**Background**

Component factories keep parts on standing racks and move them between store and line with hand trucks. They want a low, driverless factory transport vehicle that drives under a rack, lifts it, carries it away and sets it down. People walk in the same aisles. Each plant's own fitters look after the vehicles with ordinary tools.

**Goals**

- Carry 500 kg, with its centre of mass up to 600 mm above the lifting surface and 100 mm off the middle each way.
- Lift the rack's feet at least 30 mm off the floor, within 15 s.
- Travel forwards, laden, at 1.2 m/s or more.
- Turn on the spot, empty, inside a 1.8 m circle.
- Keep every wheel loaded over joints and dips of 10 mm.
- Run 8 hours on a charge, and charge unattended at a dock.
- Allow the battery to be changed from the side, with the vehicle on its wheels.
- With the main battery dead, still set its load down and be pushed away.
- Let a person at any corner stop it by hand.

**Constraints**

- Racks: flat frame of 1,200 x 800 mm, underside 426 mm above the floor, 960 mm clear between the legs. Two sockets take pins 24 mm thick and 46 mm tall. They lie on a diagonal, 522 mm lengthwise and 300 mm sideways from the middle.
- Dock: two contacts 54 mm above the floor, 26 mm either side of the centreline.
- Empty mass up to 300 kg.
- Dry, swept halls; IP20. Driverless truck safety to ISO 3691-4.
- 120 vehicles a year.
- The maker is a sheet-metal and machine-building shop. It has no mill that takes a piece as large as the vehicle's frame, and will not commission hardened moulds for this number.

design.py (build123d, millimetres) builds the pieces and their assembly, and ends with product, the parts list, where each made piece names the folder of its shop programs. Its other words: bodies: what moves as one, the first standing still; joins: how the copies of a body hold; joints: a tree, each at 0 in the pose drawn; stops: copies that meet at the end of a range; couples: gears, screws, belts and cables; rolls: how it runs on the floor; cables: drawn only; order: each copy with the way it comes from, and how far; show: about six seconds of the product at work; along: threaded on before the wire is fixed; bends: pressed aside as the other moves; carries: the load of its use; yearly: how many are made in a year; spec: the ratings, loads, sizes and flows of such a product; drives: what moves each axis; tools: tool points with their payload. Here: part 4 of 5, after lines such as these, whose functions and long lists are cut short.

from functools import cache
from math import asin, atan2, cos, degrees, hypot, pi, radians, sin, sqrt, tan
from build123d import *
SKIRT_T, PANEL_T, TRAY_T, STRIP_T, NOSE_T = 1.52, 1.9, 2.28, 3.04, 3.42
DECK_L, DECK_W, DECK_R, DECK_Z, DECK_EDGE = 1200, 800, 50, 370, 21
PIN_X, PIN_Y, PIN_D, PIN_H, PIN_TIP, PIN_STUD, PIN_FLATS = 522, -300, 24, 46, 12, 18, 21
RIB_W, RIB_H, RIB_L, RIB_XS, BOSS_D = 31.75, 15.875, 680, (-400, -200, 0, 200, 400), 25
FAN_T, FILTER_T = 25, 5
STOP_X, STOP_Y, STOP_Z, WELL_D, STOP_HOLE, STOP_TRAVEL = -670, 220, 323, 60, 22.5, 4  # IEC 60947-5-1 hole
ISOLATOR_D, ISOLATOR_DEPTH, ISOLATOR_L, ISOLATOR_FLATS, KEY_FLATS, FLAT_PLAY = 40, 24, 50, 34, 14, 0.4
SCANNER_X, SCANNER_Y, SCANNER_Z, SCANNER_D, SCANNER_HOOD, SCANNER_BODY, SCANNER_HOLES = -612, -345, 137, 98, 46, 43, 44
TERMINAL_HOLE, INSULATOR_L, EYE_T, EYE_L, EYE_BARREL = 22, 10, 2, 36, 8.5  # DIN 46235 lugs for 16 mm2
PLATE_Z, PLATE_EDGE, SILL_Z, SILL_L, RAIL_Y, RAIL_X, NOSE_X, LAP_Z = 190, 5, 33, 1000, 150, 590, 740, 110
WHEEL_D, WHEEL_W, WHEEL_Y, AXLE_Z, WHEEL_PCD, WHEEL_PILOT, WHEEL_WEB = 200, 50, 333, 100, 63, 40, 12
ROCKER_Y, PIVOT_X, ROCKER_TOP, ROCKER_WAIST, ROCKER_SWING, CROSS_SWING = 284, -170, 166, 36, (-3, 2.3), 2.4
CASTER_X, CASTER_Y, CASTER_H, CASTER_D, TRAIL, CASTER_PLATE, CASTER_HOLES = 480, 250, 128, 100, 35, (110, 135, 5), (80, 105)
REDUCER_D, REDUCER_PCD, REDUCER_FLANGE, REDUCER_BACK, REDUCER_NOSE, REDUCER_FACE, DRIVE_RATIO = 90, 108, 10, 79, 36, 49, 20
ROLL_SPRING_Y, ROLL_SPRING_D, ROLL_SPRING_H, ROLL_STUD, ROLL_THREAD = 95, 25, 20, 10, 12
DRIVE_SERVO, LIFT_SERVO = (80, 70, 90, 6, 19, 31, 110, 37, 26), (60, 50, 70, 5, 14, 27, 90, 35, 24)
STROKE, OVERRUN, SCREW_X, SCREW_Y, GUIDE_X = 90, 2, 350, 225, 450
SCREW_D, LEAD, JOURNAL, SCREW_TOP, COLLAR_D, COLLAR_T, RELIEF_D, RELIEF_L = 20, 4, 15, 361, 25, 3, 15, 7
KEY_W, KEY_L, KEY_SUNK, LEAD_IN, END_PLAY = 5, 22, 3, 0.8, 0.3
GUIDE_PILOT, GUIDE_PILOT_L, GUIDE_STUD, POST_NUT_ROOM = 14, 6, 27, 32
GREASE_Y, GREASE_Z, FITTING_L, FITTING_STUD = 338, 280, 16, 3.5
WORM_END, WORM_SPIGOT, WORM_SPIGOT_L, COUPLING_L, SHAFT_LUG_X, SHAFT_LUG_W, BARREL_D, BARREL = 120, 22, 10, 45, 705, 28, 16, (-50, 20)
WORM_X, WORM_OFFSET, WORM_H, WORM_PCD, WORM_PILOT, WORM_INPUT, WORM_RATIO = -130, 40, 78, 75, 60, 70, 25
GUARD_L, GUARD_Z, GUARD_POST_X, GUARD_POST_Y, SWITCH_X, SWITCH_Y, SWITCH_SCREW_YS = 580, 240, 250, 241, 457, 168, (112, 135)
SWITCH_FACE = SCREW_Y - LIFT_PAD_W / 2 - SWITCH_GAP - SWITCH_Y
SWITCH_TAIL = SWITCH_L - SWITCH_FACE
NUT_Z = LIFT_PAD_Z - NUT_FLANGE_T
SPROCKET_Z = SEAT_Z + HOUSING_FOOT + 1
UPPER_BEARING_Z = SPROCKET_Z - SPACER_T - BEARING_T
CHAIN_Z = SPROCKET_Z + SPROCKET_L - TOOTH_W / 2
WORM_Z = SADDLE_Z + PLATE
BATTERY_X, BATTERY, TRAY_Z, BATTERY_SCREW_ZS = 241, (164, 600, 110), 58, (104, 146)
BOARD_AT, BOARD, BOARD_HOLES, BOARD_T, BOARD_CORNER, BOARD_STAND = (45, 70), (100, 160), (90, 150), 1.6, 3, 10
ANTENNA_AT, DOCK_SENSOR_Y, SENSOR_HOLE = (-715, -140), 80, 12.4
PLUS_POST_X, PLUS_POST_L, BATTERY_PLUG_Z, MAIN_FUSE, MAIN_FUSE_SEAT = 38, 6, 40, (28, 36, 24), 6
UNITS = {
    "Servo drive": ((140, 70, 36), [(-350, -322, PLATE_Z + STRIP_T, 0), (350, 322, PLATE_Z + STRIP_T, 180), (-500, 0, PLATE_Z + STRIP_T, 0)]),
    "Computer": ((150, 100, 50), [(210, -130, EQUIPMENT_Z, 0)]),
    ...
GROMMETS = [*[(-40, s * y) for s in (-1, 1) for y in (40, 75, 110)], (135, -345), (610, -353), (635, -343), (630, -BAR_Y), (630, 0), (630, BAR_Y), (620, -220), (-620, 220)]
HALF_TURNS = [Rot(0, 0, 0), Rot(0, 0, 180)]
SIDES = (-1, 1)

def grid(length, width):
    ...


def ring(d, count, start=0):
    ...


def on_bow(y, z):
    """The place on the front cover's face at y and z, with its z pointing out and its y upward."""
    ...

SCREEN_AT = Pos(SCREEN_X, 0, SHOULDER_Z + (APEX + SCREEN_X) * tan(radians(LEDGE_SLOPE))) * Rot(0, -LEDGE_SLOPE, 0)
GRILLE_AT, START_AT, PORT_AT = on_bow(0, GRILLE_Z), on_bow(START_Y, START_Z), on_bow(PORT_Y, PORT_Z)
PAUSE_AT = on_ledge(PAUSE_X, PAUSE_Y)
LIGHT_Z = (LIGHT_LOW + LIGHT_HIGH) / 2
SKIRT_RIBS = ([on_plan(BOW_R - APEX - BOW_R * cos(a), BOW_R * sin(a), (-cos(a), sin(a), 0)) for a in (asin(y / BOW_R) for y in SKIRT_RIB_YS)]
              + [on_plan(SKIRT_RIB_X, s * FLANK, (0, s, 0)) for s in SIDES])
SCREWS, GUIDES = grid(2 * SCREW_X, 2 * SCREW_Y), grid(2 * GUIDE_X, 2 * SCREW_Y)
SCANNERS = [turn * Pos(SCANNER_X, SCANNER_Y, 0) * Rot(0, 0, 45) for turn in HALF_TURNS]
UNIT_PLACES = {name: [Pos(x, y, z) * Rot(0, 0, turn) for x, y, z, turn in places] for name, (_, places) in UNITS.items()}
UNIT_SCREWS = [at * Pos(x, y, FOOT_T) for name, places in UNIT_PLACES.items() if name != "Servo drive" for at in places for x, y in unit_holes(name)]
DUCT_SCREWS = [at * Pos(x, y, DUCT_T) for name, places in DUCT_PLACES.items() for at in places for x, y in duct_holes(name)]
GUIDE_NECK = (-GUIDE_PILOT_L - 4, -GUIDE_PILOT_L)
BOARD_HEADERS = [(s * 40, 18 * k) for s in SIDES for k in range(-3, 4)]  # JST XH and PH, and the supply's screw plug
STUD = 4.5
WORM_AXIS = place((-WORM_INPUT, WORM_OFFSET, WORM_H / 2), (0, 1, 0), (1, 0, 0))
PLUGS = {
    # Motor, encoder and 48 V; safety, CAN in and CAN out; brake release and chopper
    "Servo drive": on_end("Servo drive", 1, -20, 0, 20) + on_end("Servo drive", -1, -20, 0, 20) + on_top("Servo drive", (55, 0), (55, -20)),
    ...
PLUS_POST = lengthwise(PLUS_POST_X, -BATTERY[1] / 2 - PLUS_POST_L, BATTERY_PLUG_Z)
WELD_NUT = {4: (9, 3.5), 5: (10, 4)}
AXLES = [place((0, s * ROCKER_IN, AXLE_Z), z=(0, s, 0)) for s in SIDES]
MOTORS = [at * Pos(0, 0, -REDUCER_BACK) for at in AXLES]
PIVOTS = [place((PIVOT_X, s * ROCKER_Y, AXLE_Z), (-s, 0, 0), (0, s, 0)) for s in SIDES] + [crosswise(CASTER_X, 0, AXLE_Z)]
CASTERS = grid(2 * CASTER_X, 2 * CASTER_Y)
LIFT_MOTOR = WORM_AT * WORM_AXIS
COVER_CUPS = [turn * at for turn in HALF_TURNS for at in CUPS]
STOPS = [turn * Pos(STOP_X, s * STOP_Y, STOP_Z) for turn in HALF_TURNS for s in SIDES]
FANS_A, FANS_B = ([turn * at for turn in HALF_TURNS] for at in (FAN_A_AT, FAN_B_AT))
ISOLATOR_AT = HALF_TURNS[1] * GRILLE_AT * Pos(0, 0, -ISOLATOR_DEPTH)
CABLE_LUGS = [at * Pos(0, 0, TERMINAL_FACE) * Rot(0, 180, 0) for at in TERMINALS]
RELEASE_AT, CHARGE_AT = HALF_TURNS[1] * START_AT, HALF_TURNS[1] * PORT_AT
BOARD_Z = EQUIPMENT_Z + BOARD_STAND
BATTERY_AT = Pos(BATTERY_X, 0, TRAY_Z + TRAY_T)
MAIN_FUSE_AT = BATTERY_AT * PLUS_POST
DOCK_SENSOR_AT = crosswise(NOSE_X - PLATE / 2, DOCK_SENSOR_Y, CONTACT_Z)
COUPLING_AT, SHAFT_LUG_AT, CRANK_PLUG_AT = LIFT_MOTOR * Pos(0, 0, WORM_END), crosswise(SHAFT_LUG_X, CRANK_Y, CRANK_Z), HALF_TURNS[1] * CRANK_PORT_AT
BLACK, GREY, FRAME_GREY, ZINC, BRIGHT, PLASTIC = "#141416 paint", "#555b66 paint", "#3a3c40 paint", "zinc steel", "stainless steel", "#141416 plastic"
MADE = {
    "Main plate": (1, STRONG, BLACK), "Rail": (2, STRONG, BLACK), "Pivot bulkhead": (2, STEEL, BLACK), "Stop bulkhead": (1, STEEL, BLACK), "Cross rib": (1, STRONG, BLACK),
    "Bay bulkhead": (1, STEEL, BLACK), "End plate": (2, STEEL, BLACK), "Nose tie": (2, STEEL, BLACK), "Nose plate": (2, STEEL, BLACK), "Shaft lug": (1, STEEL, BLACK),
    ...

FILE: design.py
# Copies, standard, finish. Screws in steel and bronze are set with medium threadlocker, which is not drawn
STANDARD = {
    "Keeper screw": (6, "ISO4762 M6x14", ZINC), "Caster screw": (16, "ISO4762 M10x16", ZINC), "Reducer screw": (12, "ISO4762 M8x25", ZINC),
    "Motor screw": (8, "ISO4762 M6x20", ZINC), "Wheel screw": (12, "ISO4762 M8x22", ZINC), "Strap screw": (1, "ISO7380 M4x8", ZINC),
    "Housing screw": (16, "ISO4762 M6x12", ZINC), "Post washer": (4, "ISO7089 M12", ZINC), "Rib screw": (12, "TAPPING 4.2x16", ZINC),
    "End screw": (5, "ISO7380 M6x12", ZINC), "Saddle washer": (4, "ISO7089 M8", ZINC), "Saddle screw": (4, "ISO4762 M8x20", ZINC),
    "Jack screw": (2, "ISO4017 M6x60", ZINC), "Jack nut": (2, "ISO4032 M6", ZINC), "Worm box screw": (4, "ISO4762 M6x14", ZINC),
    "Lift motor screw": (4, "ISO4762 M5x16", ZINC), "Guard screw": (4, "ISO7380 M4x8", ZINC), "Post nut": (4, "ISO7040 M12", ZINC),
    "Bracket screw": (4, "ISO4762 M4x8", ZINC), "Bush washer": (16, "ISO7089 M5", ZINC), "Bush screw": (16, "ISO4762 M5x20", ZINC),
    "Deck screw": (4, "ISO10642 M6x30", GREY), "Battery screw": (2, "ISO4762 M6x12", ZINC), "Plate screw": (4, "ISO4762 M4x10", ZINC),
    "Drive screw": (12, "ISO4762 M4x12", ZINC), "Unit screw": (len(UNIT_SCREWS), "ISO4762 M4x8", ZINC), "Board screw": (6, "ISO4762 M3x6", ZINC),
    "Scanner screw": (8, "ISO4762 M5x10", ZINC), "Terminal screw": (2, "ISO4762 M6x45", ZINC), "Block screw": (2, "ISO4762 M5x40", ZINC),
    "Nose screw": (2, "ISO7380 M5x12", BRIGHT), "Black screw": (4, "ISO7380 M5x12", "blackened steel"), "Skirt screw": (4, "ISO7380 M5x10", BRIGHT),
    "Switch screw": (2, "ISO4762 M4x10", ZINC), "Door screw": (4, "ISO7380 M4x8", "blackened steel"), "Panel screw": (8, "ISO7380 M4x10", BRIGHT),
    "Fan screw": (16, "ISO7380 M4x40", BRIGHT), "Fan nut": (16, "ISO10511 M4", ZINC), "Cover screw": (8, "ISO7380 M4x10", BRIGHT),
    "Cup screw": (4, "ISO7380 M6x12", BRIGHT), "Insert": (4, "INSERT M4x6", "brass"), "Screen screw": (4, "ISO7380 M4x8", ZINC),
    "Tie screw": (16, "ISO4762 M8x20", ZINC), "Tie nut": (16, "ISO7040 M8", ZINC), "Cap screw": (4, "ISO10642 M6x16", ZINC),
    "Slide screw": (2, "ISO4762 M4x12", ZINC), "Socket screw": (4, "ISO7380 M3x16", BRIGHT), "Socket nut": (4, "ISO10511 M3", ZINC),
    "Pad screw": (16, "ISO4762 M6x14", ZINC), "Duct screw": (len(DUCT_SCREWS), "ISO7380 M4x6", ZINC), "Fuse screw": (1, "ISO4762 M8x16", ZINC),
}


def thread(male, d, start, end, pitch=None):
    return {"male": male, "d": d, "pitch": pitch or {3: 0.5, 4: 0.7, 5: 0.8, 6: 1, 8: 1.25, 12: 1.75}[d], "from": list(start), "to": list(end)}


def on_axis(male, d, low, high, pitch=None):
    return [thread(male, d, (0, 0, low), (0, 0, high), pitch)]


def tapped(d, points, low, high, at=Pos()):
    return [thread(False, d, (at * Pos(x, y, low)).position, (at * Pos(x, y, high)).position) for x, y in points]


REDUCER = "planetary wheel reducer 20:1, two stages, 100 Nm, 5 kN radial"
DRIVE_MOTOR = "brushless servo motor 48 V 750 W 2.4 Nm 3000 rpm, 80 flange, with 24 V brake 2 Nm and safety encoder"
HOIST_MOTOR = "brushless servo motor 48 V 400 W 1.27 Nm 3000 rpm, 60 flange, with 24 V brake and encoder"
WORM_BOX, CASTER, WHEEL = "worm gearbox 25:1, size 40, 39 Nm, with second worm shaft end", "twin-wheel swivel castor 100 mm, 3 kN", "drive wheel 200 x 50, polyurethane on cast iron"
STOP_BUTTON, PAUSE_BUTTON = "emergency stop button 22 mm, two channels, latching, 24 V", "push button 22 mm with raised cap, 24 V"
SCREW_BEARING = "angular contact ball bearing 7202 B, 15 x 35 x 11, sealed"
FLEXIBLE_SHAFT = "flexible shaft 6 mm in a 12 mm casing, 2 Nm, 4000 rpm, with union nut and hexagon end"
PANEL_THREAD = on_axis(True, 22, 0, -14, 1)

# Copies, catalogue name, material, finish, grams, threads
BOUGHT = {
    **{name: (count, f"hexagon weld nut DIN 929 M{d}", "steel", BLACK, grams, on_axis(False, d, 0, WELD_NUT[d][1]))
       for name, count, d, grams in (("Rail nut", 16, 4, 1.5), ("Sill nut", 4, 5, 2), ("Nose nut", 6, 5, 2), ("Block nut", 2, 5, 2))},
    "Pivot bush": (6, "oil-impregnated sintered bronze flanged bush ISO 2795 25 x 32 x 27", "sintered bronze", "bronze", 64, []),
    "Shim": (6, "shim ring DIN 988 25 x 35 x 1", "steel", "steel", 4, []),
    "Buffer": (6, "rubber buffer 16 x 9 with M4 stud", "rubber", "black rubber", 5, on_axis(True, 4, 0, STUD)),
    "Roll spring": (2, "polyurethane rubber spring 25 x 20, 80 Shore A, 400 N/mm, with M6 stud", "rubber", "#b8742a rubber", 18, on_axis(True, 6, 0, -ROLL_STUD)),
    "Pad shim": (16, "laminated shim washer 6.6 x 16 x 1, peels in steps of 0.05", "stainless steel", BRIGHT, 1.3, []),
    "Pad washer": (16, "washer DIN 440 R 6.6 x 22 x 2", "steel", ZINC, 5.4, []),
    "Caster plate": (4, CASTER, "steel", ZINC, 850, []), "Caster fork": (4, CASTER, "steel", ZINC, 800, []),
    "Caster wheels": (4, CASTER, "polyurethane", "#8a4a22 plastic", 1200, []),
    "Reducer housing": (2, REDUCER, "steel", "blackened steel", 2700, tapped(6, ring(DRIVE_SERVO[2], 4, 45), -REDUCER_BACK, 14 - REDUCER_BACK)),
    "Reducer sun": (2, REDUCER, "steel", "steel", 250, []),
    "Reducer output": (2, REDUCER, "steel", "steel", 1600, tapped(8, ring(WHEEL_PCD, 6), REDUCER_FACE, REDUCER_FACE - 12)),
    "Wheel bearing": (4, REDUCER, "steel", "steel", 340, []), "Lip seal": (2, REDUCER, "rubber NBR", "black rubber", 25, []),
    "Drive stator": (2, DRIVE_MOTOR, "aluminium", BLACK, 2000, []), "Drive rotor": (2, DRIVE_MOTOR, "steel", "steel", 900, []),
    "Drive brake": (2, DRIVE_MOTOR, "steel", "steel", 700, []), "Drive encoder": (2, DRIVE_MOTOR, "aluminium", "#b02020 plastic", 150, []),
    "Wheel hub": (2, WHEEL, "cast iron", "cast iron", 3100, []), "Tyre": (2, WHEEL, "polyurethane", "#8a4a22 plastic", 480, []),
    "Antistatic strap": (1, "conductive rubber earthing strap 20 x 3", "rubber", "black rubber", 6, []),
    "Outer ring": (8, SCREW_BEARING, "steel", "steel", 26, []), "Inner ring": (8, SCREW_BEARING, "steel", "steel", 19, []),
    "Nut screw": (16, "shoulder screw ISO 7379 6 x 12, M5", "steel", "blackened steel", 6, on_axis(True, 5, 0, -9.5)),
    "Grease nipple": (8, "grease nipple DIN 71412 A M6", "steel", ZINC, 3, on_axis(True, 6, 0, -5.5)),
    "Line fitting": (16, "push-in fitting M6 for 4 mm grease line", "brass", "nickel", 5, on_axis(True, 6, 0, -FITTING_STUD)),
    "Apron plug": (8, "blind grommet 20 for 2 mm sheet", "rubber", "black rubber", 1.5, []), "Port plug": (1, "blind grommet 20 for 3 mm sheet", "rubber", "black rubber", 1.5, []),
    "Sprocket": (5, "sprocket 08B-1, 17 teeth, bore 15 with keyway", "steel", "blackened steel", 500, []),
    "Key": (5, "parallel key DIN 6885 A 5 x 5 x 22", "steel", "steel", 4, []),
    "Chain": (1, "roller chain ISO 606 08B-1 with self-lubricating bushes, 222 pitches with connecting link", "steel", "blackened steel", 1950, []),
    "Worm case": (1, WORM_BOX, "aluminium", "#2f5f9e paint", 1500, tapped(6, ring(WORM_PCD, 4, 45), 0, 12) + tapped(5, ring(LIFT_SERVO[2], 4, 45), 0, 12, WORM_AXIS)
                  + [thread(True, WORM_SPIGOT, *[(WORM_AXIS * Pos(0, 0, WORM_END + z)).position for z in (0, WORM_SPIGOT_L)], 1.5)]),
    "Worm wheel": (1, WORM_BOX, "steel", "bronze", 700, on_axis(False, 6, SPROCKET_Z + END_PLAY - WORM_Z, SPROCKET_Z + 14 - WORM_Z)),
    "Worm": (1, WORM_BOX, "steel", "steel", 310, []),
    "Shaft coupling": (1, FLEXIBLE_SHAFT, "steel", ZINC, 75, on_axis(False, WORM_SPIGOT, 0, WORM_SPIGOT_L + 1, 1.5)),
    "Shaft end": (1, FLEXIBLE_SHAFT, "steel", ZINC, 110, on_axis(True, BARREL_D, *BARREL, 1)),
    "Barrel nut": (2, "ring nut M16 x 1", "brass", "nickel", 3, on_axis(False, BARREL_D, 0, 4, 1)),
    "Lift stator": (1, HOIST_MOTOR, "aluminium", BLACK, 950, []), "Lift rotor": (1, HOIST_MOTOR, "steel", "steel", 400, []),
    "Lift brake": (1, HOIST_MOTOR, "steel", "steel", 400, []), "Lift encoder": (1, HOIST_MOTOR, "aluminium", "#b02020 plastic", 100, []),
    "Guard post": (4, "hexagon spacer M4 x 50, male-female", "steel", ZINC, 16, on_axis(True, 4, 0, -STUD) + on_axis(False, 4, GUARD_Z - PLATE_Z, GUARD_Z - PLATE_Z - 9.6)),
    "Board post": (6, "hexagon spacer M3 x 10, male-female", "brass", "brass", 2, on_axis(True, 3, 0, -STUD) + on_axis(False, 3, BOARD_STAND, BOARD_STAND - 7.2)),
    "Lift switch": (2, "inductive proximity sensor M12 x 1, 24 V, 4 mm", "brass", "nickel", 25, on_axis(True, 12, -SWITCH_TAIL, SWITCH_FACE, 1)),
    "Dock sensor": (1, "coded RFID safety sensor M12 x 1, 24 V, two channels, 20 mm to the dock's tag", "brass", "nickel", 25, on_axis(True, 12, -13, 32, 1)),
    "Switch nut": (6, "sensor nut M12 x 1", "brass", "nickel", 4, on_axis(False, 12, 0, 4, 1)),
    "Battery": (1, "lithium NMC battery pack 48 V 60 Ah with protection board, thermistors and CAN", "steel", "#27466e paint", 27000, tapped(8, [(0, 0)], 0, -14, PLUS_POST)),
    "Servo drive": (3, "servo drive 48 V, 20 A, 60 A peak, CAN in and out with terminator, safe stop 1 and torque off, brake output with release input, braking chopper 30 A", "aluminium", "#202428 paint", 450, []),
    "Computer": (1, "fanless navigation computer 24 V 35 W with inertial sensor", "aluminium", "aluminium", 1100, []),
    "Converter": (1, "DC-DC converter 48 V to 24 V, 300 W", "aluminium", "aluminium", 700, []),
    "Safety controller": (1, "two-channel safety controller 24 V with speed monitor for two encoders", "PC", "yellow plastic", 450, []),
    "Radio": (1, "WLAN client 24 V 5 W, powered over its Ethernet cable", "aluminium", "#60656c paint", 250, []),
    "Network switch": (1, "Ethernet switch, four ports, 24 V 3 W", "aluminium", "#60656c paint", 180, []),
    "Fuse panel": (1, "fuse panel 58 V 100 A with negative bus", "PA6", "black plastic", 300, []),
    "Main fuse": (1, "battery terminal fuse 58 V 100 A in covered holder, M8", "PA6", "#b02020 plastic", 120, []),
    "Precharge relay": (1, "precharge relay 58 V with resistor 22 ohm 25 W, coil 24 V", "PA6", "black plastic", 110, []),
    "Release battery": (1, "lithium buffer battery 24 V 2 Ah with charger, protection board, thermistor and three switched outputs", "aluminium", "#27466e paint", 600, []),
    "Cable lug": (2, "compression cable lug DIN 46235, 16 mm2, M6", "copper", "tin", 11, []),
    "Contactor": (4, "DC contactor 100 A, coil 24 V, with mirror contact", "PA6", "#d8d8d0 plastic", 190, []),
    "Braking resistor": (1, "braking resistor 2.2 ohm 100 W, 1.5 kW for 2 s, aluminium-housed", "aluminium", "aluminium", 250, []),
    "Antenna": (2, "WLAN stud antenna 2.4 and 5 GHz", "ABS", "black plastic", 40, on_axis(True, 4, 0, -STUD)),
    "Grommet": (len(GROMMETS), "cable grommet 18 x 11", "rubber", "black rubber", 2, []),
    "Scanner": (2, "safety laser scanner 275 degrees, 3 m field, range data by Ethernet, 24 V 4 W", "aluminium", "#1c1c20 plastic", 670,
                tapped(5, grid(SCANNER_HOLES, SCANNER_HOLES), SCANNER_HOOD + SCANNER_BODY, SCANNER_HOOD + SCANNER_BODY - 10)),
    "Light strip": (2, "LED strip 24 V 10 W, potted, 12 x 4", "polyurethane", "white plastic", 70, []),
    "Small fan": (2, "fan 80 x 25, 24 V 2 W", "PBT", "black plastic", 80, []), "Large fan": (2, "fan 92 x 25, 24 V 3 W", "PBT", "black plastic", 100, []),
    "Small filter": (2, "filter guard 80 x 5", "PP", "black plastic", 14, []), "Large filter": (2, "filter guard 92 x 5", "PP", "black plastic", 18, []),
    "Stop switch": (4, STOP_BUTTON, "PA6", "#f2c200 plastic", 35, PANEL_THREAD), "Stop head": (4, STOP_BUTTON, "PA6", "#e02a20 plastic", 15, []),
    "Ring nut": (7, "ring nut M22 x 1", "PA6", "black plastic", 2, on_axis(False, 22, 0, 5, 1)),
    "Small ring nut": (2, "ring nut M16 x 1", "brass", "nickel", 3, on_axis(False, 16, 0, 4, 1)),
    "Screen": (1, "touch screen 7 inch, 24 V 6 W", "glass", "#2a3644 plastic", 550, []),
    "Loudspeaker": (1, "loudspeaker 40 mm, 8 ohm 2 W", "steel", "black plastic", 30, []),
    "Reset button": (1, "push button 16 mm, 24 V", "stainless steel", BRIGHT, 15, on_axis(True, 16, 0, -14, 1)),
    "Key switch": (1, "key switch 16 mm with two flats, 24 V", "brass", "chrome", 25, on_axis(True, 16, 0, -14, 1)),
    "Start button": (1, "push button 22 mm, 24 V", "PA6", "#26282c plastic", 20, PANEL_THREAD),
    "Pause button": (1, PAUSE_BUTTON, "PA6", "#141416 plastic", 18, PANEL_THREAD), "Pause cap": (1, PAUSE_BUTTON, "PA6", "#e02a20 plastic", 3, []),
    "Release switch": (1, "key switch 22 mm with locating nose, 24 V, three positions", "PA6", "#26282c plastic", 35, PANEL_THREAD),
    "Service socket": (1, "RJ45 flange socket 22 mm with cap", "PA6", "#0c0c0e plastic", 25, []),
    "Charging socket": (1, "touch-proof flange socket 22 mm, two poles and a last-make pilot loop, 58 V 20 A, with cap", "PA6", "#0c0c0e plastic", 35, []),
    "Isolator": (1, "battery isolator switch 48 V 100 A with two flats", "PA6", "#c0281e plastic", 180, on_axis(True, ISOLATOR_D, 0, -14, 1.5)),
    "Isolator nut": (1, "ring nut M40 x 1.5", "PA6", "black plastic", 5, on_axis(False, ISOLATOR_D, 0, 6, 1.5)),
}
OWN_THREADS = {
    "Locating pin": on_axis(True, 12, -4, -PIN_STUD), "Pin boss": on_axis(False, 12, 0, RIB_H), "Guide post": on_axis(True, 12, GUIDE_NECK[0], -GUIDE_STUD),
}
COUNT = {name: row[0] for table in (MADE, STANDARD, BOUGHT) for name, row in table.items()}


def every(*names):
    return [f"{name}-{k + 1}" for name in names for k in range(COUNT[name])]


def some(name, *numbers):
    return [f"{name}-{k}" for k in numbers]


def share(k, of, *names):
    """The k-th of equal shares of these pieces' copies, counted from 0."""
    return [f"{name}-{i + 1}" for name in names for i in range(k * COUNT[name] // of, (k + 1) * COUNT[name] // of)]


def joined(how, firsts, seconds):
    return [[a, b, how] for a in firsts for b in seconds]


def paired(how, firsts, seconds):
    return [[a, b, how] for a, b in zip(firsts, seconds)]


def put(copies, way=(0, 0, 1), travel=60, **more):
    return {"put": [copies] if isinstance(copies, str) else copies, "from": list(way), "travel": travel, **more}


def group(name, *steps):
    return {"group": name, "steps": list(steps)}


def outward(at, sign=1):
    return Plane(at).z_dir * sign


# ---------------------------------------------------------------- what moves

HANDS, CORNERS = ("left", "right"), ("front left", "front right", "rear left", "rear right")
ROCKERS = ("left rocker", "right rocker", "cross rocker")
CASTER_ON = (*ROCKERS, ROCKERS[2])
bodies, joints, couples = {"frame": ["Main plate-1"]}, [], []


def hinge(name, on, at, axis, copies, **more):
    bodies[name] = copies
    joints.append({"name": name, "type": "hinge", "on": on, "moves": name, "at": list(at), "axis": list(axis), **more})


# The rockers swing only over an uneven floor; the "load" that holds them is the floor's push on their wheels
for k, hand in enumerate(HANDS):
    hinge(ROCKERS[k], "frame", PIVOTS[k].position, (0, 1, 0), share(k, 3, "Pivot hub", "Pivot bush", "Shim") + share(k, 4, "Caster pad", "Caster plate", "Caster screw")
          + share(k, 2, "Side rocker", "Reducer housing", "Wheel bearing", "Lip seal", "Reducer screw", "Drive stator", "Drive brake", "Drive encoder", "Motor screw"),
          range=list(ROCKER_SWING), holds_by="load")
    hinge(f"{hand} wheel", ROCKERS[k], (0, SIDES[k] * WHEEL_Y, AXLE_Z), (0, 1, 0), share(k, 2, "Reducer output", "Wheel hub", "Tyre", "Wheel screw"))
    hinge(f"{hand} rotor", ROCKERS[k], MOTORS[k].position, (0, 1, 0), share(k, 2, "Drive rotor", "Reducer sun"))
    couples.append({"follows": f"{hand} rotor", "drive": f"{hand} wheel", "ratio": DRIVE_RATIO, "between": share(k, 2, "Reducer sun", "Reducer output"), "unit": True})
hinge(ROCKERS[2], "frame", PIVOTS[2].position, (1, 0, 0), every("Cross rocker", "Roll spring") + share(2, 3, "Pivot hub", "Pivot bush", "Shim") + share(1, 2, "Caster pad", "Caster plate", "Caster screw"),
      range=[-CROSS_SWING, CROSS_SWING], holds_by="load")
for k, (x, y) in enumerate(CASTERS):
    hinge(f"{CORNERS[k]} swivel", CASTER_ON[k], (x, y, CASTER_H - 12), (0, 0, 1), share(k, 4, "Caster fork"))
    hinge(f"{CORNERS[k]} caster", f"{CORNERS[k]} swivel", (x + TRAIL, y, CASTER_D / 2), (0, 1, 0), share(k, 4, "Caster wheels"))

DECK_WELDMENT = every("Deck plate", "Deck rim", "Apron", "Deck rib", "Deck boss", "Pin boss")
bodies["deck"] = DECK_WELDMENT + every("Locating pin", "Deck screw", "Cross beam", "Long beam", "Corner plate", "Beam bush", "Lift pad", "Lift nut", "Guide bush",
                                       "Line fitting", "Grease lug", "Grease nipple", "Apron plug", "Nut screw", "Bush washer", "Bush screw")
joints.append({"name": "lift", "type": "slide", "on": "frame", "moves": "deck", "at": [0, 0, DECK_Z], "axis": [0, 0, 1], "range": [-OVERRUN, STROKE + OVERRUN]})
for k, (x, y) in enumerate(SCREWS):
    hinge(f"{CORNERS[k]} screw", "frame", (x, y, UPPER_BEARING_Z), (0, 0, 1),
          share(k, 4, "Lift screw", "Inner ring", "Distance sleeve", "Spacer") + [f"{name}-{k + 1}" for name in ("Sprocket", "Key", "End washer", "End screw")])
hinge("lift sprocket", "frame", (WORM_X, 0, CHAIN_Z), (0, 0, 1), ["Worm wheel-1"] + [f"{name}-5" for name in ("Sprocket", "Key", "End washer", "End screw")])
hinge("lift rotor", "frame", LIFT_MOTOR.position, (1, 0, 0), ["Lift rotor-1", "Worm-1"])
# Power runs against the order of these couples, from the rotors through gears and chain to wheels and deck
# The chain is not crossed: the drive sprocket runs on its outside, and so turns the other way
couples += [*[{"follows": f"{corner} screw", "drive": "lift", "ratio": -360 / LEAD, "between": share(k, 4, "Lift screw", "Lift nut")} for k, corner in enumerate(CORNERS)],
            *[{"follows": f"{CORNERS[k]} screw", "drive": f"{CORNERS[0]} screw", "ratio": 1, "between": [f"Sprocket-{k + 1}", "Sprocket-1"], "belt": "Chain-1"} for k in (1, 2, 3)],
            {"follows": "lift sprocket", "drive": f"{CORNERS[0]} screw", "between": ["Sprocket-5", "Sprocket-1"], "belt": "Chain-1", "crossed": True},
            {"follows": "lift rotor", "drive": "lift sprocket", "ratio": WORM_RATIO, "between": ["Worm-1", "Worm wheel-1"], "unit": True}]
for k, at in enumerate(STOPS):
    bodies[f"stop button {k + 1}"] = [f"Stop head-{k + 1}"]
    joints.append({"name": f"stop button {k + 1}", "type": "slide", "on": "frame", "moves": f"stop button {k + 1}", "at": list(at.position), "axis": [0, 0, -1],
                   "range": [0, STOP_TRAVEL], "holds_by": share(k, 4, "Stop head", "Stop switch")})

# Welds are MIG fillets, stitched on sheet under 2 mm; weld nuts are projection-welded. The beads are not drawn
# The battery tray is welded to each rail over the middle 80 of its window only, clear of the corners.
BULKHEADS = every("Pivot bulkhead", "Stop bulkhead", "Bay bulkhead")
NUTS_OF_RAILS = dict(zip(every("Side rail", "End rail"), (every("Rail nut")[a:b] for a, b in ((0, 6), (6, 12), (12, 14), (14, 16)))))
joins = [
    *joined("weld", ["Main plate-1"], every("Rail", "End plate", "Side clevis", "Cross clevis", "Slot wall", "Cover post", "Stop post", "Wheel cover", "Cross rib", "Shaft lug", "Door tab", "Saddle pad")
            + BULKHEADS + some("Lug", 1, 2, 3, 4, 5, 6)),
    *joined("weld", every("Rail"), BULKHEADS + every("Cross rib", "End plate", "Nose tie", "Nose plate", "Cross clevis", "Battery tray", "Bumper band")),
    *joined("weld", every("Sill"), every("Bumper band")), *paired("weld", every("Nose tie"), every("Bumper band")), *joined("weld", ["Nose tie-2"], every("Block nut")),
    *[j for k in (0, 1) for holder, nut in (("Sill", "Sill nut"), ("Nose plate", "Nose nut")) for j in joined("weld", share(k, 2, holder), share(k, 2, nut))],
    *[j for rail, nuts in NUTS_OF_RAILS.items() for j in joined("weld", [rail], nuts)],
    *joined("weld", every("Pivot bulkhead"), every("Side clevis")), *joined("weld", every("Sill"), BULKHEADS),
    *joined("weld", ["Bay bulkhead-1"], some("Lug", 7, 8)), ["Sill-1", "Battery tray-1", "weld"],
    *[j for k in (0, 1) for j in joined("weld", share(k, 2, "Side rail"), share(k, 3, "Cover post")) + joined("weld", share(k, 2, "End rail"), share(4 + k, 6, "Cover post"))],
    *paired("weld", every("Side rocker", "Cross rocker"), every("Pivot hub")), *paired("weld", every("Side rocker", "Cross rocker", "Cross rocker"), every("Caster pad")),
    *[j for k in range(3) for j in joined("press", share(k, 3, "Pivot hub"), share(k, 3, "Pivot bush"))],
    *[j for k in range(4) for seat, rings in (("Bearing housing", "Outer ring"), ("Lift screw", "Inner ring")) for j in joined("press", share(k, 4, seat), share(k, 4, rings))],
    *paired("press", every("Key"), every("Lift screw", "Worm wheel")),
    *joined("weld", every("Cross beam"), every("Long beam")), *[j for k in (0, 1) for j in joined("weld", share(k, 2, "Cross beam"), share(k, 2, "Lift pad") + share(k, 4, "Grease lug") + share(k + 2, 4, "Grease lug"))],
    *paired("weld", 2 * every("Cross beam"), every("Corner plate")), *[j for k in (0, 1) for j in joined("weld", share(k, 2, "Long beam"), share(k, 2, "Corner plate"))],
    *paired("weld", 2 * every("Long beam"), every("Beam bush")), *joined("weld", DECK_WELDMENT[:1], DECK_WELDMENT[1:]),
    [*every("Deck rim"), "weld"], [*every("Apron"), "weld"],
    *[j for k, skirt in enumerate(every("Front skirt", "Rear skirt")) for j in joined("glue", [skirt], share(k, 2, "Skirt rib", "Diffuser"))],
    *paired("glue", every("Diffuser"), every("Light strip")),  # clear double-sided tape
    *[j for k, cover in enumerate(every("Front cover", "Rear cover")) for j in joined("glue", [cover], share(k, 2, "Screw cup", "Left well", "Right well"))],
    *joined("glue", ["Front cover-1"], every("Screen frame", "Grille", "Screen gasket")), ["Grille-1", "Loudspeaker-1", "glue"], ["Rear cover-1", "Isolator recess-1", "glue"],
    *joined("press", ["Screen frame-1"], every("Insert")),  # the knurled inserts are melted in
    *joined("snap", ["Main plate-1"], every("Grommet")),  # the rubber lip is pushed through its hole
    *[j for k in (0, 1) for j in joined("snap", share(k, 2, "Apron"), share(k, 2, "Apron plug"))], ["Rear cover-1", "Port plug-1", "snap"],
]

# ---------------------------------------------------------------- order of assembly

DOWN, AHEAD, BEHIND = (0, 0, -1), (-1, 0, 0), (1, 0, 0)
ENDS, FLANKS = (AHEAD, BEHIND), ((0, -1, 0), (0, 1, 0))


def rocker_steps(k):
    along = outward(PIVOTS[k])
    plate, pads = every("Side rocker", "Cross rocker")[k], share(k, 4, "Caster pad") if k < 2 else share(1, 2, "Caster pad")
    steps = [{"put": [plate]}, put(share(k, 3, "Pivot hub"), -along, 80), put(pads, DOWN),
             put(f"Pivot bush-{2 * k + 1}", -along, 40), put(f"Pivot bush-{2 * k + 2}", along, 40),
             put(f"Shim-{2 * k + 1}", -along, 20), put(f"Shim-{2 * k + 2}", along, 20)]
    if k == 2:
        steps += [put(every("Roll spring"), travel=20)]
    else:
        out = outward(AXLES[k])
        steps += [put(share(k, 2, "Reducer housing", "Reducer sun", "Reducer output", "Wheel bearing", "Lip seal"), -out, 120), put(share(k, 2, "Reducer screw"), -out, 100),
                  put(share(k, 2, "Drive stator", "Drive rotor", "Drive brake", "Drive encoder"), -out), put(share(k, 2, "Motor screw"), -out, 190),
                  put(share(k, 2, "Wheel hub", "Tyre"), out), put(share(k, 2, "Wheel screw"), out)]
    for c in ((k,) if k < 2 else (2, 3)):
        steps += [put(share(c, 4, "Caster plate", "Caster fork", "Caster wheels"), DOWN), put(share(c, 4, "Caster screw"), DOWN, 130)]
    return [group(ROCKERS[k], *steps), put("@" + ROCKERS[k], DOWN, 220), put(share(k, 3, "Pivot pin"), along, 130),
            put(share(k, 3, "Keeper"), DOWN, 80), put(share(k, 3, "Keeper screw"), along, 30)]


def screw_steps(k):
    """The bearings are pressed in by their outer rings. The screw is then drawn in by its end thread against the lower inner ring, so no force passes the balls."""
    upper, lower = ([f"{name}-{2 * k + n}" for name in ("Outer ring", "Inner ring")] for n in (1, 2))
    return [group(f"housing {k + 1}", {"put": [f"Bearing housing-{k + 1}"]}, put(upper), put(f"Distance sleeve-{k + 1}", DOWN), put(lower, DOWN)),
            put(f"@housing {k + 1}"), put(share(k, 4, "Housing screw")),
            group(f"screw {k + 1}", {"put": [f"Lift screw-{k + 1}"]}, put(f"Key-{k + 1}", ENDS[k % 2], 20), put(f"Sprocket-{k + 1}", DOWN, 90), put(f"Spacer-{2 * k + 2}", DOWN)),
            put(f"@screw {k + 1}"), put(f"Spacer-{2 * k + 1}", DOWN, 20), put(f"End washer-{k + 1}", DOWN, 20), put(f"End screw-{k + 1}", DOWN, 20)]


def panel_fitting_steps(name, nut, at):
    return [put(name, outward(at), 70), put(nut, outward(at, -1), 50)]


def socket_steps(k):
    out = outward((PORT_AT, CHARGE_AT)[k])
    return [put(every("Service socket", "Charging socket")[k], out, 70), put(share(k, 2, "Socket screw"), out, 30), put(share(k, 2, "Socket nut"), -out, 20)]


def cover_steps(k):
    cover = every("Front cover", "Rear cover")[k]
    steps = [{"put": [cover]}, put(share(k, 2, "Left well", "Right well"), DOWN), *[put(f"Screw cup-{c + 1}", outward(COVER_CUPS[c], -1), 30) for c in (2 * k, 2 * k + 1)]]
    if k == 0:
        under, inside = outward(SCREEN_AT, -1), outward(GRILLE_AT, -1)
        steps += [group("grille", {"put": ["Grille-1"]}, put(every("Reset button", "Key switch"), -inside), put(every("Small ring nut"), inside, 40), put("Loudspeaker-1", inside, 40)),
                  put("@grille", inside), *panel_fitting_steps("Start button-1", "Ring nut-5", START_AT), *panel_fitting_steps(every("Pause button", "Pause cap"), "Ring nut-7", PAUSE_AT),
                  group("screen frame", {"put": ["Screen frame-1"]}, put(every("Insert"), under, 20)), put("@screen frame", under, path=[list(under * 22), [150, 0, 0]]),
                  put("Screen gasket-1", path=[list(under * 22), [150, 0, 0]]), put("Screen-1", path=[list(under * 19), [150, 0, 0]]), put(every("Screen screw"), under, 150)]
    else:
        steps += [group("isolator", {"put": ["Isolator recess-1"]}, *panel_fitting_steps("Isolator-1", "Isolator nut-1", ISOLATOR_AT)), put("@isolator", outward(ISOLATOR_AT, -1)),
                  *panel_fitting_steps("Release switch-1", "Ring nut-6", RELEASE_AT), put("Port plug-1", outward(CRANK_PLUG_AT), 20)]
    steps += [*socket_steps(k), *[put(share(c, 4, "Stop switch", "Stop head"), travel=70) for c in (2 * k, 2 * k + 1)], put(some("Ring nut", 2 * k + 1, 2 * k + 2), DOWN)]
    return [group(cover, *steps), put("@" + cover, travel=200), put(share(k, 2, "Cover screw"), travel=20),
            *[put(f"Cup screw-{c + 1}", outward(COVER_CUPS[c]), 30) for c in (2 * k, 2 * k + 1)]]


def end_skirt_steps(k):
    skirt = every("Front skirt", "Rear skirt")[k]
    ribs = [put(rib, -Plane(HALF_TURNS[k] * at).x_dir, 40) for rib, at in zip(share(k, 2, "Skirt rib"), SKIRT_RIBS)]
    light = group(f"light {k + 1}", {"put": share(k, 2, "Diffuser")}, put(share(k, 2, "Light strip"), ENDS[1 - k], 280))
    return [group(skirt, {"put": [skirt]}, *ribs, light, put(f"@light {k + 1}", ENDS[k], 280)), put("@" + skirt, ENDS[k], 280), put(share(k, 2, "Rib screw"), DOWN, 30)]


def flank_steps(k):
    out, face = FLANKS[k], outward(FANS_A[k])
    return [put(share(k, 2, "Long skirt"), out, 130), put(share(k, 2, "Skirt screw"), out, 20),
            put(share(k, 2, "Short skirt"), out), put(share(k, 2, "Door screw"), out),
            group(f"vents {k + 1}", {"put": share(k, 2, "Long panel")}, put(share(k, 2, "Small fan", "Large fan"), -face), put(share(k, 2, "Small filter", "Large filter"), -face),
                  put(share(k, 2, "Fan screw"), face), put(share(k, 2, "Fan nut"), -face, 20)),
            put(f"@vents {k + 1}", out, 80), put(share(k, 2, "Short panel"), out, 80), put(share(k, 2, "Panel screw"), travel=20)]


def with_nuts(piece, nuts, side, way, travel=60):
    """A piece gets its weld nuts before it goes into the frame."""
    return [group(piece, {"put": [piece]}, put(nuts, side, 30)), put("@" + piece, way, travel)]


order = [
    # The frame is welded upside down, turned over for the posts and rails, then drilled in a jig and coated.
    {"put": ["Main plate-1"]}, put(every("Saddle pad", "Door tab", "Cross rib"), DOWN), put(every("Rail"), DOWN), put("Battery tray-1", FLANKS[0], 760),
    put(BULKHEADS, DOWN, 170), put(every("Side clevis", "Cross clevis", "End plate") + ["Nose tie-1"], DOWN, 170), *with_nuts("Nose tie-2", every("Block nut"), AHEAD, DOWN, 170),
    *[step for k in (0, 1) for step in with_nuts(f"Nose plate-{k + 1}", share(k, 2, "Nose nut"), DOWN, ENDS[k], 200)],
    *[step for k in (0, 1) for step in with_nuts(f"Sill-{k + 1}", share(k, 2, "Sill nut"), FLANKS[1 - k], DOWN)], put(every("Bumper band"), DOWN),
    put(some("Lug", 7, 8), FLANKS[0], 150), *[put(share(k, 2, "Slot wall"), FLANKS[k], 130) for k in (0, 1)],
    put(every("Shaft lug", "Cover post", "Stop post", "Wheel cover") + some("Lug", 1, 2, 3, 4, 5, 6)),
    *[step for rail, nuts in NUTS_OF_RAILS.items() for step in with_nuts(rail, nuts, DOWN, (0, 0, 1))],
    # Lift. The pads' shims are peeled until a straight edge and a level find all four in one plane, within 0.1; their screws stay finger-tight.
    put(every("Pad shim"), travel=20), put(every("Screw pad"), travel=40), put(every("Pad washer"), DOWN, 170), put(every("Pad screw"), DOWN, 170),
    put(some("Wide duct", 1, 2, 5, 6) + every("Narrow duct"), travel=180), put(some("Wide duct", 3, 4), path=[[0, 0, 10], [-60, 0, 0], [0, 0, 170]]), put("Battery duct-1", DOWN, path=[[15, 0, 0], [0, 0, -170]]),
    put(every("Duct screw")[:-2]), put(every("Duct screw")[-2:], DOWN, 170),
    put(every("Guide post", "Grommet"), travel=200), put(every("Post washer", "Buffer"), DOWN, 170), put(every("Post nut"), DOWN, 170),
    *[step for k in range(4) for step in screw_steps(k)],
    group("lift drive", {"put": every("Worm case", "Worm wheel", "Worm")}, put("Saddle-1", DOWN), put(every("Worm box screw"), DOWN), put("Key-5", BEHIND, 20), put("Sprocket-5", DOWN),
          put("End washer-5", DOWN), put("End screw-5", DOWN), put(every("Lift stator", "Lift rotor", "Lift brake", "Lift encoder"), AHEAD), put(every("Lift motor screw"), AHEAD, 170)),
    put("@lift drive", travel=160), put(every("Saddle washer")), put(every("Saddle screw")),
    put("Shaft coupling-1", BEHIND, 40), put("Shaft end-1", AHEAD, 40), put("Barrel nut-1", BEHIND, 32), put("Barrel nut-2", AHEAD, 52),
    *[step for k in (1, 2) for step in (group(f"jack {k}", {"put": [f"Jack screw-{k}"]}, put(f"Jack nut-{k}", BEHIND, 40)), put(f"@jack {k}", AHEAD, 30))],
    put(every("Chain slide")), put(every("Slide screw")),
    # Each nut is held with its grease way outward while its screw, still free, is turned to a gauge block's height. The chain then goes on to the nearest tooth.
    *[put(f"Lift nut-{k + 1}", travel=132, lead=LEAD, at=[x, y, NUT_Z]) for k, (x, y) in enumerate(SCREWS)],
    {"put": ["Chain-1"], "in_place": "wound"},  # laid round the sprockets, closed with its link and tensioned by the jack screws
    put(every("Guard post")), put(every("Chain guard")), put(every("Guard screw")),
    put("Switch bracket-1"), put(every("Switch screw")), put(every("Lift switch"), FLANKS[0]), put(some("Switch nut", 1, 3), FLANKS[1], 28), put(some("Switch nut", 2, 4), FLANKS[0], 30),
    # Running gear
    *[step for k in range(3) for step in rocker_steps(k)], put(every("Rail tie", "Rear tie"), DOWN, 80),
    *[put(share(k, 4, "Tie screw"), FLANKS[1 - k % 2], 30) for k in range(4)], *[put(share(k, 4, "Tie nut"), FLANKS[k % 2], 30) for k in range(4)],
    put("Antistatic strap-1", DOWN), put("Strap screw-1", AHEAD, 30),
    # Electrics; the cables are laid and plugged in as their units and covers go on
    put("Equipment plate-1", travel=180), *[put(share(k, 3, name), way, 150) for name in ("Heat plate", "Servo drive") for k, way in enumerate((*FLANKS, AHEAD))],
    put(every("Plate screw", "Board post", "Antenna"), travel=180), put(every(*list(UNITS)[1:], "Interface board"), travel=180), put(every("Drive screw", "Unit screw", "Board screw"), travel=180),
    put("Contact block-1", BEHIND), put(every("Block screw"), BEHIND), put(every("Contact bar"), BEHIND, 30),
    *[put(every(name), AHEAD) for name in ("Terminal collar", "Terminal sleeve", "Cable lug", "Terminal screw")],
    put("Dock sensor-1", BEHIND, 20), put("Switch nut-5", BEHIND, 35), put("Switch nut-6", AHEAD, 20),
    put("Battery-1", FLANKS[0], 760), put(every("Battery screw", "Main fuse"), FLANKS[0], 30), put("Fuse screw-1", FLANKS[0], 40),
    *[step for k in (0, 1) for step in end_skirt_steps(k)], put(every("Nose screw", "Black screw"), travel=80),
    *[step for k in (0, 1) for step in (group(f"scanner {k + 1}", {"put": share(k, 2, "Scanner")}, put(share(k, 2, "Scanner bracket")), put(share(k, 2, "Scanner screw"))),
                                        put(f"@scanner {k + 1}", travel=70))], put(every("Bracket screw")),
    # Carriage, covers and deck
    put(every("Guide bush"), travel=130),
    *[put(share(k, 4, "Line fitting"), FLANKS[k], 20) for k in (0, 1)],
    group("carriage", {"put": every("Cross beam")}, put(every("Long beam")), put(every("Beam bush"), DOWN), put(every("Lift pad", "Grease lug"), DOWN),
          *[put(share(k, 2, "Corner plate"), FLANKS[k], 20) for k in (0, 1)],
          *[step for k in (0, 1) for step in (put(share(k, 2, "Grease nipple"), FLANKS[k], 20), put(share(k + 2, 4, "Line fitting"), FLANKS[1 - k], 20))]), put("@carriage", travel=130),
    # The carriage is the gauge: it is run down and up, each screw pad follows it and is tightened from below, and then each guide bush on its post.
    put(every("Nut screw", "Bush washer"), travel=110), put(every("Bush screw"), travel=110), put(every("Stop cap")), put(every("Cap screw")),
    *[step for k in (0, 1) for step in cover_steps(k) + flank_steps(k)],
    group("deck", {"put": ["Deck plate-1"]}, put(every("Deck rib", "Deck boss", "Pin boss"), DOWN), *[put(copy, DOWN, 130) for copy in every("Deck rim", "Apron")], put(every("Locating pin")),
          *[put(share(k, 2, "Apron plug"), FLANKS[k], 20) for k in (0, 1)]),
    put("@deck", travel=130), put(every("Deck screw")),
]

# ---------------------------------------------------------------- cables

def port(at, point=(0, 0, 0), way=(0, 0, 1)):
    """Where a cable leaves a piece, and which way."""
    return (at * Pos(*point)).position, Plane(at * Plane((0, 0, 0), z_dir=way).location).z_dir


def plug(name, k, copy=0):
    return port(UNIT_PLACES[name][copy], *PLUGS[name][k])


def header(k):
    return port(Pos(*BOARD_AT, BOARD_Z + BOARD_T), (*BOARD_HEADERS[k], 6))


def back(at, depth, x=0, y=0):
    return port(at, (x, y, -depth), (0, 0, -1))


def servo_plug(at, sizes):
    return port(at, (-sizes[0] / 2 - 15, 0, 23 - sizes[6]), (-1, 0, 0))


def encoder_plug(at, sizes, side):
    return port(at, (-sizes[0] / 2 - 4, 7 * side, -sizes[6] - sizes[7] - 10), (-1, 0, 0))


def fan_lead(at, size):
    return port(at, (size / 2, 0, -PANEL_T - FAN_T / 2), (1, 0, 0))


def lug_barrel(k):
    return port(CABLE_LUGS[k], (0, EYE_L, EYE_BARREL / 2), (0, 1, 0))


def pole_tap(k, copy):
    """The side of a contactor's main terminal."""
    (x, y, z), _ = PLUGS["Contactor"][k]
    return port(UNIT_PLACES["Contactor"][copy], (x - 6, y, z - 4), (-1, 0, 0))


def scanner_plug(k, side):
    return port(SCANNERS[k], (8 * side, SCANNER_D / 2 + 8, SCANNER_Z + SCANNER_HOOD + 27), (0, 1, 0))

def battery_plug(k):
    return port(BATTERY_AT, (30 * (k - 1), -BATTERY[1] / 2 - 16, BATTERY_PLUG_Z), (0, -1, 0))


def fuse_plug():
    width, height, depth = MAIN_FUSE
    return port(MAIN_FUSE_AT, (0, height - width / 2 + 8, depth / 2), (0, 1, 0))


def light_lead(k):
    return port(HALF_TURNS[k] * on_bow(GROMMETS[-1][1], LIGHT_Z), (0, 0, -10), (0, 0, -1))


def antenna_lead(k):
    return port(HALF_TURNS[k] * Pos(*ANTENNA_AT, PLATE_Z), (15, 0, 12), (1, 0, 0))


def cable(d, colour, start, end, *corners, on="frame", along="frame", bend=3.6):
    """From port to port round these corners, with bends of so many diameters; on: the body that carries its start, along: the one that carries the rest."""
    points = [start[0], *map(Vector, corners), end[0]]
    ways = [(b - a).normalized() for a, b in zip(points, points[1:])]
    stations = [(points[0], ways[0])]
    for corner, into, out in zip(points[1:], ways, ways[1:]):
        cut = bend * d * tan(radians(into.get_angle(out)) / 2)
        stations += [(corner - into * cut, into)] * ((corner - into * cut - stations[-1][0]).length > 3) + [(corner + out * cut, out)]
    stations += [(points[-1], ways[-1])]
    return {"d": d, "finish": f"{colour} rubber", "through": [[on if k == 0 else along, list(at), list(way)] for k, (at, way) in enumerate(stations)]}


def grease_line(way, end):
    start, stop = (port(at, (0, 0, FITTING_L)) for at in (way, end))
    y = (start[0].Y + stop[0].Y) / 2
    return cable(4, "white", start, stop, *[(at.X, y, at.Z) for at, _ in (start, stop)], on="deck", along="deck")


# Rails
#   48 V battery, 60 Ah: main fuse of 100 A on the pack's plus post, isolator, safety contactors 2 and 1 in series, fuse panel; 16 mm2. The precharge relay bridges contactor 1 alone.
#   48 V drives, 20 A each, 60 A peak, 30 A fuses: fuse panel to each servo drive; 2 x 4 mm2.
#   48 V logic, 8 A: from the isolator, ahead of the contactors, to the fuse panel, 16 mm2; through a 10 A fuse to the converter, 2 x 1.5 mm2.
#   Charging, 40 A: the bars join that rail, behind the isolator, through contactors 3 (plus) and 4 (minus) and a 63 A fuse; 16 mm2.
#   The charging socket joins it through a 20 A fuse and no contactor, so a hand charger wakes a flat pack; 2 x 4 mm2.
#   24 V, 12.5 A, limited by the converter: to computer, network switch, safety controller and the interface board's screw plug; 2 x 1.5 mm2. The drives' logic and brakes are fed in their safety cables.
#   24 V release, 2 A: the release battery, kept full by the interface board, to the brake release inputs of servo drives 1, 2 and 3; 2 x 0.5 mm2.
#   3.3 V, 0.5 A: made on the interface board for its own controller.
# Loads and inputs
#   Left, right and lift motor, each with its 24 V brake: servo drives 1, 2 and 3, by one hybrid cable; each encoder by a screened cable to the same drive.
#   Braking resistor: chopper of servo drive 2, for the common 48 V bus; 2 x 2.5 mm2. At the chopper's 56 V it takes 25 A and 1.4 kW; a laden stop from 1.5 m/s returns 1 kW at first.
#   Four stop buttons, two scanners, reset button, key switch and lower lift switch: inputs of the safety controller.
#   Both wheel encoders' safety tracks: its speed monitor, which picks the scanners' fields by speed and direction and allows the docking field only at a creep.
#   The monitor holds speed times turn rate to 0.5 m/s2, under a third of what heels the frame. Astern it allows 0.5 m/s, and its ramp is 0.8 m/s2.
#   The fields ahead are sized for a stop at 1.0 m/s2, which the tyres still give on a floor of friction 0.3 with the load 100 aft and aside.
#   A scanner's trip is a watched ramp of 1.2 m/s2 on the motors (safe stop 1), then torque off and brakes at rest. A stop button also drops both safety contactors.
#   The safety controller lets the lift move only while both scanners find nobody within reach of the gap under the deck.
#   Four contactors and the precharge relay: its outputs. It reads each mirror contact, and closes 3 and 4 only at rest and while the dock sensor reads the dock's tag.
#   Dock sensor and the charging socket's pilot loop: its inputs; 4 x 0.25 mm2. The torque stays off while a plug is in the socket, or contactor 3 or 4 is closed.
#   Release switch: turned one way, the release battery opens both wheel brakes, turned the other the lift's; it tells the safety controller, which holds the torque off.
#   A dead lift is then wound up or down at the flexible shaft's hexagon, behind the rear cover's plug: 0.5 Nm lowers the load, 6.25 turns a mm. With the deck up the covers' top screws are free.
#   Four fans and two light strips: low-side switches of the interface board. Upper lift switch, start button and pause button: its inputs.
#   At the board the start button's lead and both CAN leads end in JST PH plugs, on cores of 0.22 mm2; the leads that it feeds with 24 V end in JST XH.
#   CAN: computer to the drives in a chain, and to the interface board and battery; 120 ohm end it in servo drive 2 and in the battery. Screen, loudspeaker and radio: computer.
#   Ethernet: both scanners' range data and the service socket, through the network switch to the computer.
#   The left pair of fans blows in; the right pair is fitted the other way round and blows out, though drawn alike
# Cables cross the chain, and the 48 V leads the rear apron, only in ducts; elsewhere they keep some 20 from chain, screws, carriage and apron.
# The cables are tied down on adhesive mounts every 150 mm and beside each plug and grommet; ties, the units' lugs and the covers' service loops are not drawn
cables = [
    # Battery circuit
    cable(8, "red", fuse_plug(), back(ISOLATOR_AT, ISOLATOR_L, -11, 5), (279, -318, 159), (320, -318, 159), (355, -343, 159), (635, -343, 159), (635, -343, 265), (635, -120, 265), (665, -90, 265), (665, -11, 265)),
    cable(8, "black", battery_plug(1), plug("Fuse panel", 0), (241, -353, 100), (241, -353, 159), (610, -353, 159), (610, -353, 220), (610, -310, 220), (610, -290, 202), (610, -230, 202), (605, -215, 202), (605, -95, 202), (550, -95, 202), (530, -80, 202)),
    cable(8, "red", back(ISOLATOR_AT, ISOLATOR_L, 11, 5), plug("Contactor", 1, 1), (645, 11, 265), (645, -40, 265), (645, -60, 280), (645, -100, 280)),
    cable(8, "red", plug("Contactor", 0, 1), plug("Contactor", 0, 0), (665, -100, 280), (665, -160, 280)),
    cable(8, "red", plug("Contactor", 1, 0), plug("Fuse panel", 1), (645, -160, 280), (645, -120, 280), (655, -105, 280), (655, -65, 280), (655, -65, 202)),
    cable(8, "red", back(ISOLATOR_AT, ISOLATOR_L, 0, -11), plug("Fuse panel", 5), (695, 0, 249), (680, -5, 249), (660, -5, 249), (610, -5, 202)),
    cable(3, "red", pole_tap(0, 0), plug("Precharge relay", 0), (665, -180, 244), (705, -180, 244), (705, -180, 195), (705, -65, 195), (530, -65, 195), (530, -125, 195), (530, -125, 244), (530, -170, 244), (500, -170, 244)),
    cable(3, "red", pole_tap(1, 0), plug("Precharge relay", 1), (645, -195, 244), (645, -195, 195), (600, -195, 195), (600, -110, 195), (530, -110, 195), (530, -110, 244), (500, -110, 244), (500, -150, 244)),
    # Charging
    cable(8, "red", lug_barrel(1), plug("Contactor", 0, 2), (722, 26, 120), (630, 26, 120), (630, 26, 205), (665, 26, 240), (665, 26, 285), (665, 100, 285)),
    cable(8, "red", plug("Contactor", 1, 2), plug("Fuse panel", 4), (645, 100, 280), (645, 40, 280), (645, 40, 202), (645, -20, 202)),
    cable(8, "black", lug_barrel(0), plug("Contactor", 0, 3), (722, -26, 120), (630, -26, 120), (630, -26, 195), (630, -30, 210), (630, -30, 325), (630, 80, 325), (665, 115, 325), (665, 160, 325)),
    cable(8, "black", plug("Contactor", 1, 3), plug("Fuse panel", 3), (645, 160, 280), (645, 110, 280), (610, 75, 280), (610, -35, 280), (610, -35, 202)),
    cable(8, "black", back(CHARGE_AT, 36, 0, 4), plug("Fuse panel", 2), (700, 94, 243), (700, 50, 243), (700, 5, 202), (700, -55, 202), (540, -55, 202), (525, -50, 202)),
    cable(4, "yellow", back(CHARGE_AT, 36, 0, -6), plug("Safety controller", 10), (680, 94, 233), (680, 65, 233), (645, 65, 233), (645, 65, 200), (200, 65, 200), (200, 65, 290), (200, 140, 290)),
    cable(4, "yellow", back(DOCK_SENSOR_AT, 13), plug("Safety controller", 21), (690, 80, 54), (690, 80, 100), (690, 0, 100), (630, 0, 100), (630, 0, 215), (630, 90, 215), (605, 90, 215), (590, 90, 200), (290, 90, 200), (290, 90, 310), (260, 90, 310), (260, 130, 310), (260, 130, 285), (260, 120, 275)),
    # Drives
    cable(8, "black", plug("Servo drive", 2, 0), plug("Fuse panel", 8), (-205, -302, 209), (-155, -302, 260), (-110, -302, 260), (-110, -302, 202), (-110, -375, 202), (105, -375, 202), (105, -225, 202), (105, -205, 215), (105, -50, 215), (275, -50, 215), (295, -50, 202), (405, -50, 202), (425, -30, 202)),
    cable(8, "black", plug("Servo drive", 2, 1), plug("Fuse panel", 7), (235, 302, 209), (220, 302, 220), (195, 302, 220), (175, 302, 205), (115, 302, 205), (115, -60, 205), (305, -60, 205), (320, -60, 202), (420, -60, 202), (435, -55, 202)),
    cable(8, "black", plug("Servo drive", 2, 2), plug("Fuse panel", 6), (-410, 20, 209), (-395, 20, 202), (-265, 20, 202), (-265, -195, 202), (-165, -195, 202), (-145, -195, 220), (-110, -195, 220), (-95, -195, 209), (90, -195, 209), (105, -195, 205), (310, -195, 205), (310, -130, 205), (310, -115, 202), (310, -80, 202)),
    cable(8, "orange", servo_plug(MOTORS[0], DRIVE_SERVO), plug("Servo drive", 0, 0), (-100, -110, 100), (-100, -110, 161), (-40, -110, 161), (-40, -110, 220), (-40, -155, 220), (-40, -175, 200), (-40, -220, 200), (-205, -220, 200), (-205, -342, 200), (-245, -342, 200), (-260, -342, 209), on=ROCKERS[0]),
    cable(8, "orange", servo_plug(MOTORS[1], DRIVE_SERVO), plug("Servo drive", 0, 1), (-100, 110, 100), (-100, 110, 161), (-40, 110, 161), (-40, 110, 235), (-40, 220, 235), (125, 220, 235), (155, 220, 205), (215, 220, 205), (215, 290, 205), (215, 305, 209), (215, 342, 209), on=ROCKERS[1]),
    cable(8, "orange", servo_plug(LIFT_MOTOR, LIFT_SERVO), plug("Servo drive", 0, 2), (-267, -35, 290), (-267, -35, 209), (-390, -35, 209), (-410, -20, 209)),
    cable(6, "green", encoder_plug(MOTORS[0], DRIVE_SERVO, 1), plug("Servo drive", 1, 0), (-90, -40, 107), (-90, -40, 161), (-40, -40, 161), (-40, -40, 215), (-40, -115, 215), (-75, -115, 215), (-85, -115, 209), (-140, -115, 209), (-140, -225, 209), (-140, -240, 195), (-140, -322, 195), (-185, -322, 195), (-200, -322, 209), on=ROCKERS[0]),
    cable(6, "green", encoder_plug(MOTORS[1], DRIVE_SERVO, -1), plug("Servo drive", 1, 1), (-90, 40, 107), (-90, 40, 161), (-40, 40, 161), (-40, 40, 250), (125, 40, 250), (125, 40, 200), (125, 220, 200), (125, 230, 195), (125, 325, 195), (215, 325, 195), (225, 322, 195), (245, 322, 195), (260, 322, 209), on=ROCKERS[1]),
    cable(6, "green", encoder_plug(LIFT_MOTOR, LIFT_SERVO, 1), plug("Servo drive", 1, 2), (-335, -20, 297), (-335, -20, 209), (-390, -20, 209), (-410, 0, 209)),
    cable(7, "black", plug("Braking resistor", 0), plug("Servo drive", 7, 1), (-210, 335, 206), (-210, 401, 216), (125, 401, 216), (125, 342, 216), (185, 342, 216), (237, 342, 268), (295, 342, 268)),
    # 24 V
    cable(6, "black", plug("Converter", 0), plug("Fuse panel", 9), (270, 0, 270), (325, 0, 270), (325, 0, 202), (420, 0, 202), (430, -5, 202)),
    cable(5, "blue", plug("Converter", 1), plug("Computer", 3), (150, -30, 275), (150, -100, 275)),
    cable(5, "blue", plug("Converter", 4), plug("Safety controller", 8), (150, 30, 285), (150, 100, 285), (200, 100, 285)),
    cable(5, "blue", plug("Converter", 3), header(7), (150, 10, 265), (85, 10, 265), (85, 10, 230), (85, 16, 220)),
    cable(4, "blue", plug("Converter", 2), plug("Network switch", 4), (150, -10, 260), (80, -10, 260), (80, -50, 260)),
    # Brake release
    cable(4, "blue", header(9), plug("Release battery", 4), (85, 52, 235), (85, 10, 235), (115, 10, 235), (115, -210, 235), (115, -210, 206), (115, -322, 206)),
    cable(4, "blue", plug("Servo drive", 6, 0), plug("Release battery", 5), (-295, -322, 255), (-100, -322, 255), (-100, -322, 225), (60, -322, 225), (80, -302, 225), (105, -302, 225), (125, -302, 206)),
    cable(4, "blue", plug("Servo drive", 6, 1), plug("Release battery", 3), (295, 322, 255), (245, 322, 255), (245, 322, 200), (245, 350, 200), (110, 350, 200), (110, -175, 200), (95, -190, 200), (95, -345, 200), (95, -355, 210), (95, -380, 210), (115, -380, 210), (125, -380, 206), (145, -380, 206), (145, -342, 206)),
    cable(4, "blue", plug("Servo drive", 6, 2), plug("Release battery", 0), (-445, 0, 255), (-445, -165, 255), (-445, -165, 200), (-475, -165, 200), (-475, -335, 200), (-435, -335, 200), (-435, -375, 200), (-260, -375, 200), (-250, -375, 206), (-230, -375, 206), (-230, -415, 206), (305, -415, 206), (305, -342, 206)),
    cable(4, "grey", back(RELEASE_AT, 36), plug("Release battery", 2), (700, -66, 227), (700, -66, 195), (700, -302, 195), (310, -302, 195), (300, -302, 206)),
    cable(4, "yellow", plug("Release battery", 1), plug("Safety controller", 19), (425, -322, 206), (425, -180, 206), (425, -170, 195), (425, 0, 195), (315, 0, 195), (315, 45, 195), (315, 45, 285), (315, 160, 285), (240, 160, 285)),
    # Safety circuit
    cable(6, "yellow", scanner_plug(0, 1), plug("Safety controller", 2), (-655, -291, 210), (-655, -235, 210), (-600, -235, 210), (-600, -95, 210), (-600, -80, 200), (-600, 55, 200), (-325, 55, 200), (-310, 55, 210), (-275, 55, 210), (-275, 90, 210), (-275, 105, 200), (-275, 190, 200), (100, 190, 200), (100, 140, 200), (100, 140, 290), (160, 140, 290)),
    cable(6, "yellow", scanner_plug(1, 1), plug("Safety controller", 17), (655, 291, 210), (655, 235, 210), (600, 235, 210), (600, 200, 210), (600, 185, 200), (600, 120, 200), (290, 120, 200), (290, 120, 290), (240, 120, 290)),
    cable(5, "yellow", encoder_plug(MOTORS[0], DRIVE_SERVO, -1), plug("Safety controller", 0), (-106, -40, 93), (-106, -75, 161), (-40, -75, 161), (-40, -75, 210), (0, -75, 210), (0, -15, 210), (105, -15, 210), (105, 100, 210), (105, 100, 285), (160, 100, 285), on=ROCKERS[0]),
    cable(5, "yellow", encoder_plug(MOTORS[1], DRIVE_SERVO, 1), plug("Safety controller", 1), (-106, 40, 93), (-106, 75, 161), (-40, 75, 161), (-40, 75, 285), (-40, 120, 285), (160, 120, 285), on=ROCKERS[1]),
    cable(5, "yellow", back(STOPS[0], 42), plug("Safety controller", 7), (-670, -220, 207), (-670, -190, 207), (-650, -170, 207), (-650, -100, 207), (-650, -90, 200), (-650, 75, 200), (-320, 75, 200), (-310, 75, 207), (-285, 75, 207), (-285, 220, 207), (-285, 220, 245), (180, 220, 245), (180, 220, 285), (180, 160, 285)),
    cable(5, "yellow", back(STOPS[1], 42), plug("Safety controller", 15), (-670, 220, 207), (-670, 180, 207), (-640, 180, 207), (-625, 180, 195), (-475, 180, 195), (-475, 290, 195), (40, 290, 195), (55, 290, 207), (75, 290, 207), (95, 310, 207), (125, 310, 207), (140, 310, 195), (220, 310, 195), (220, 220, 195), (220, 220, 285), (220, 160, 285)),
    cable(5, "yellow", back(STOPS[2], 42), plug("Safety controller", 12), (670, 220, 207), (670, 245, 207), (670, 255, 200), (670, 280, 200), (610, 280, 200), (610, 100, 200), (330, 100, 200), (330, 100, 300), (220, 100, 300)),
    cable(5, "yellow", back(STOPS[3], 42), plug("Safety controller", 22), (670, -220, 207), (670, -260, 207), (625, -260, 207), (615, -260, 210), (525, -260, 210), (525, 5, 210), (525, 15, 207), (525, 45, 207), (355, 45, 207), (340, 35, 207), (305, 35, 207), (305, 35, 285), (305, 140, 285), (260, 140, 285)),
    cable(5, "yellow", plug("Servo drive", 3, 0), plug("Safety controller", 4), (-440, -342, 209), (-455, -342, 195), (-485, -342, 195), (-485, -380, 195), (-240, -380, 195), (-220, -400, 195), (-200, -400, 195), (-185, -400, 209), (-155, -400, 209), (-155, -295, 209), (-155, -280, 200), (-155, -220, 200), (-155, -220, 245), (130, -220, 245), (130, 20, 245), (180, 20, 245), (180, 20, 285), (180, 100, 285)),
    cable(5, "yellow", plug("Servo drive", 3, 1), plug("Safety controller", 16), (440, 342, 209), (455, 342, 195), (485, 342, 195), (485, 180, 195), (485, 170, 200), (485, 145, 200), (290, 145, 200), (290, 100, 200), (290, 100, 285), (240, 100, 285)),
    cable(5, "yellow", plug("Servo drive", 3, 2), plug("Safety controller", 3), (-585, -20, 209), (-595, -20, 215), (-620, -20, 215), (-620, 10, 215), (-620, 30, 195), (-620, 70, 195), (-285, 70, 195), (-285, 200, 195), (-25, 200, 195), (-10, 200, 205), (105, 200, 205), (105, 160, 205), (105, 160, 285), (160, 160, 285)),
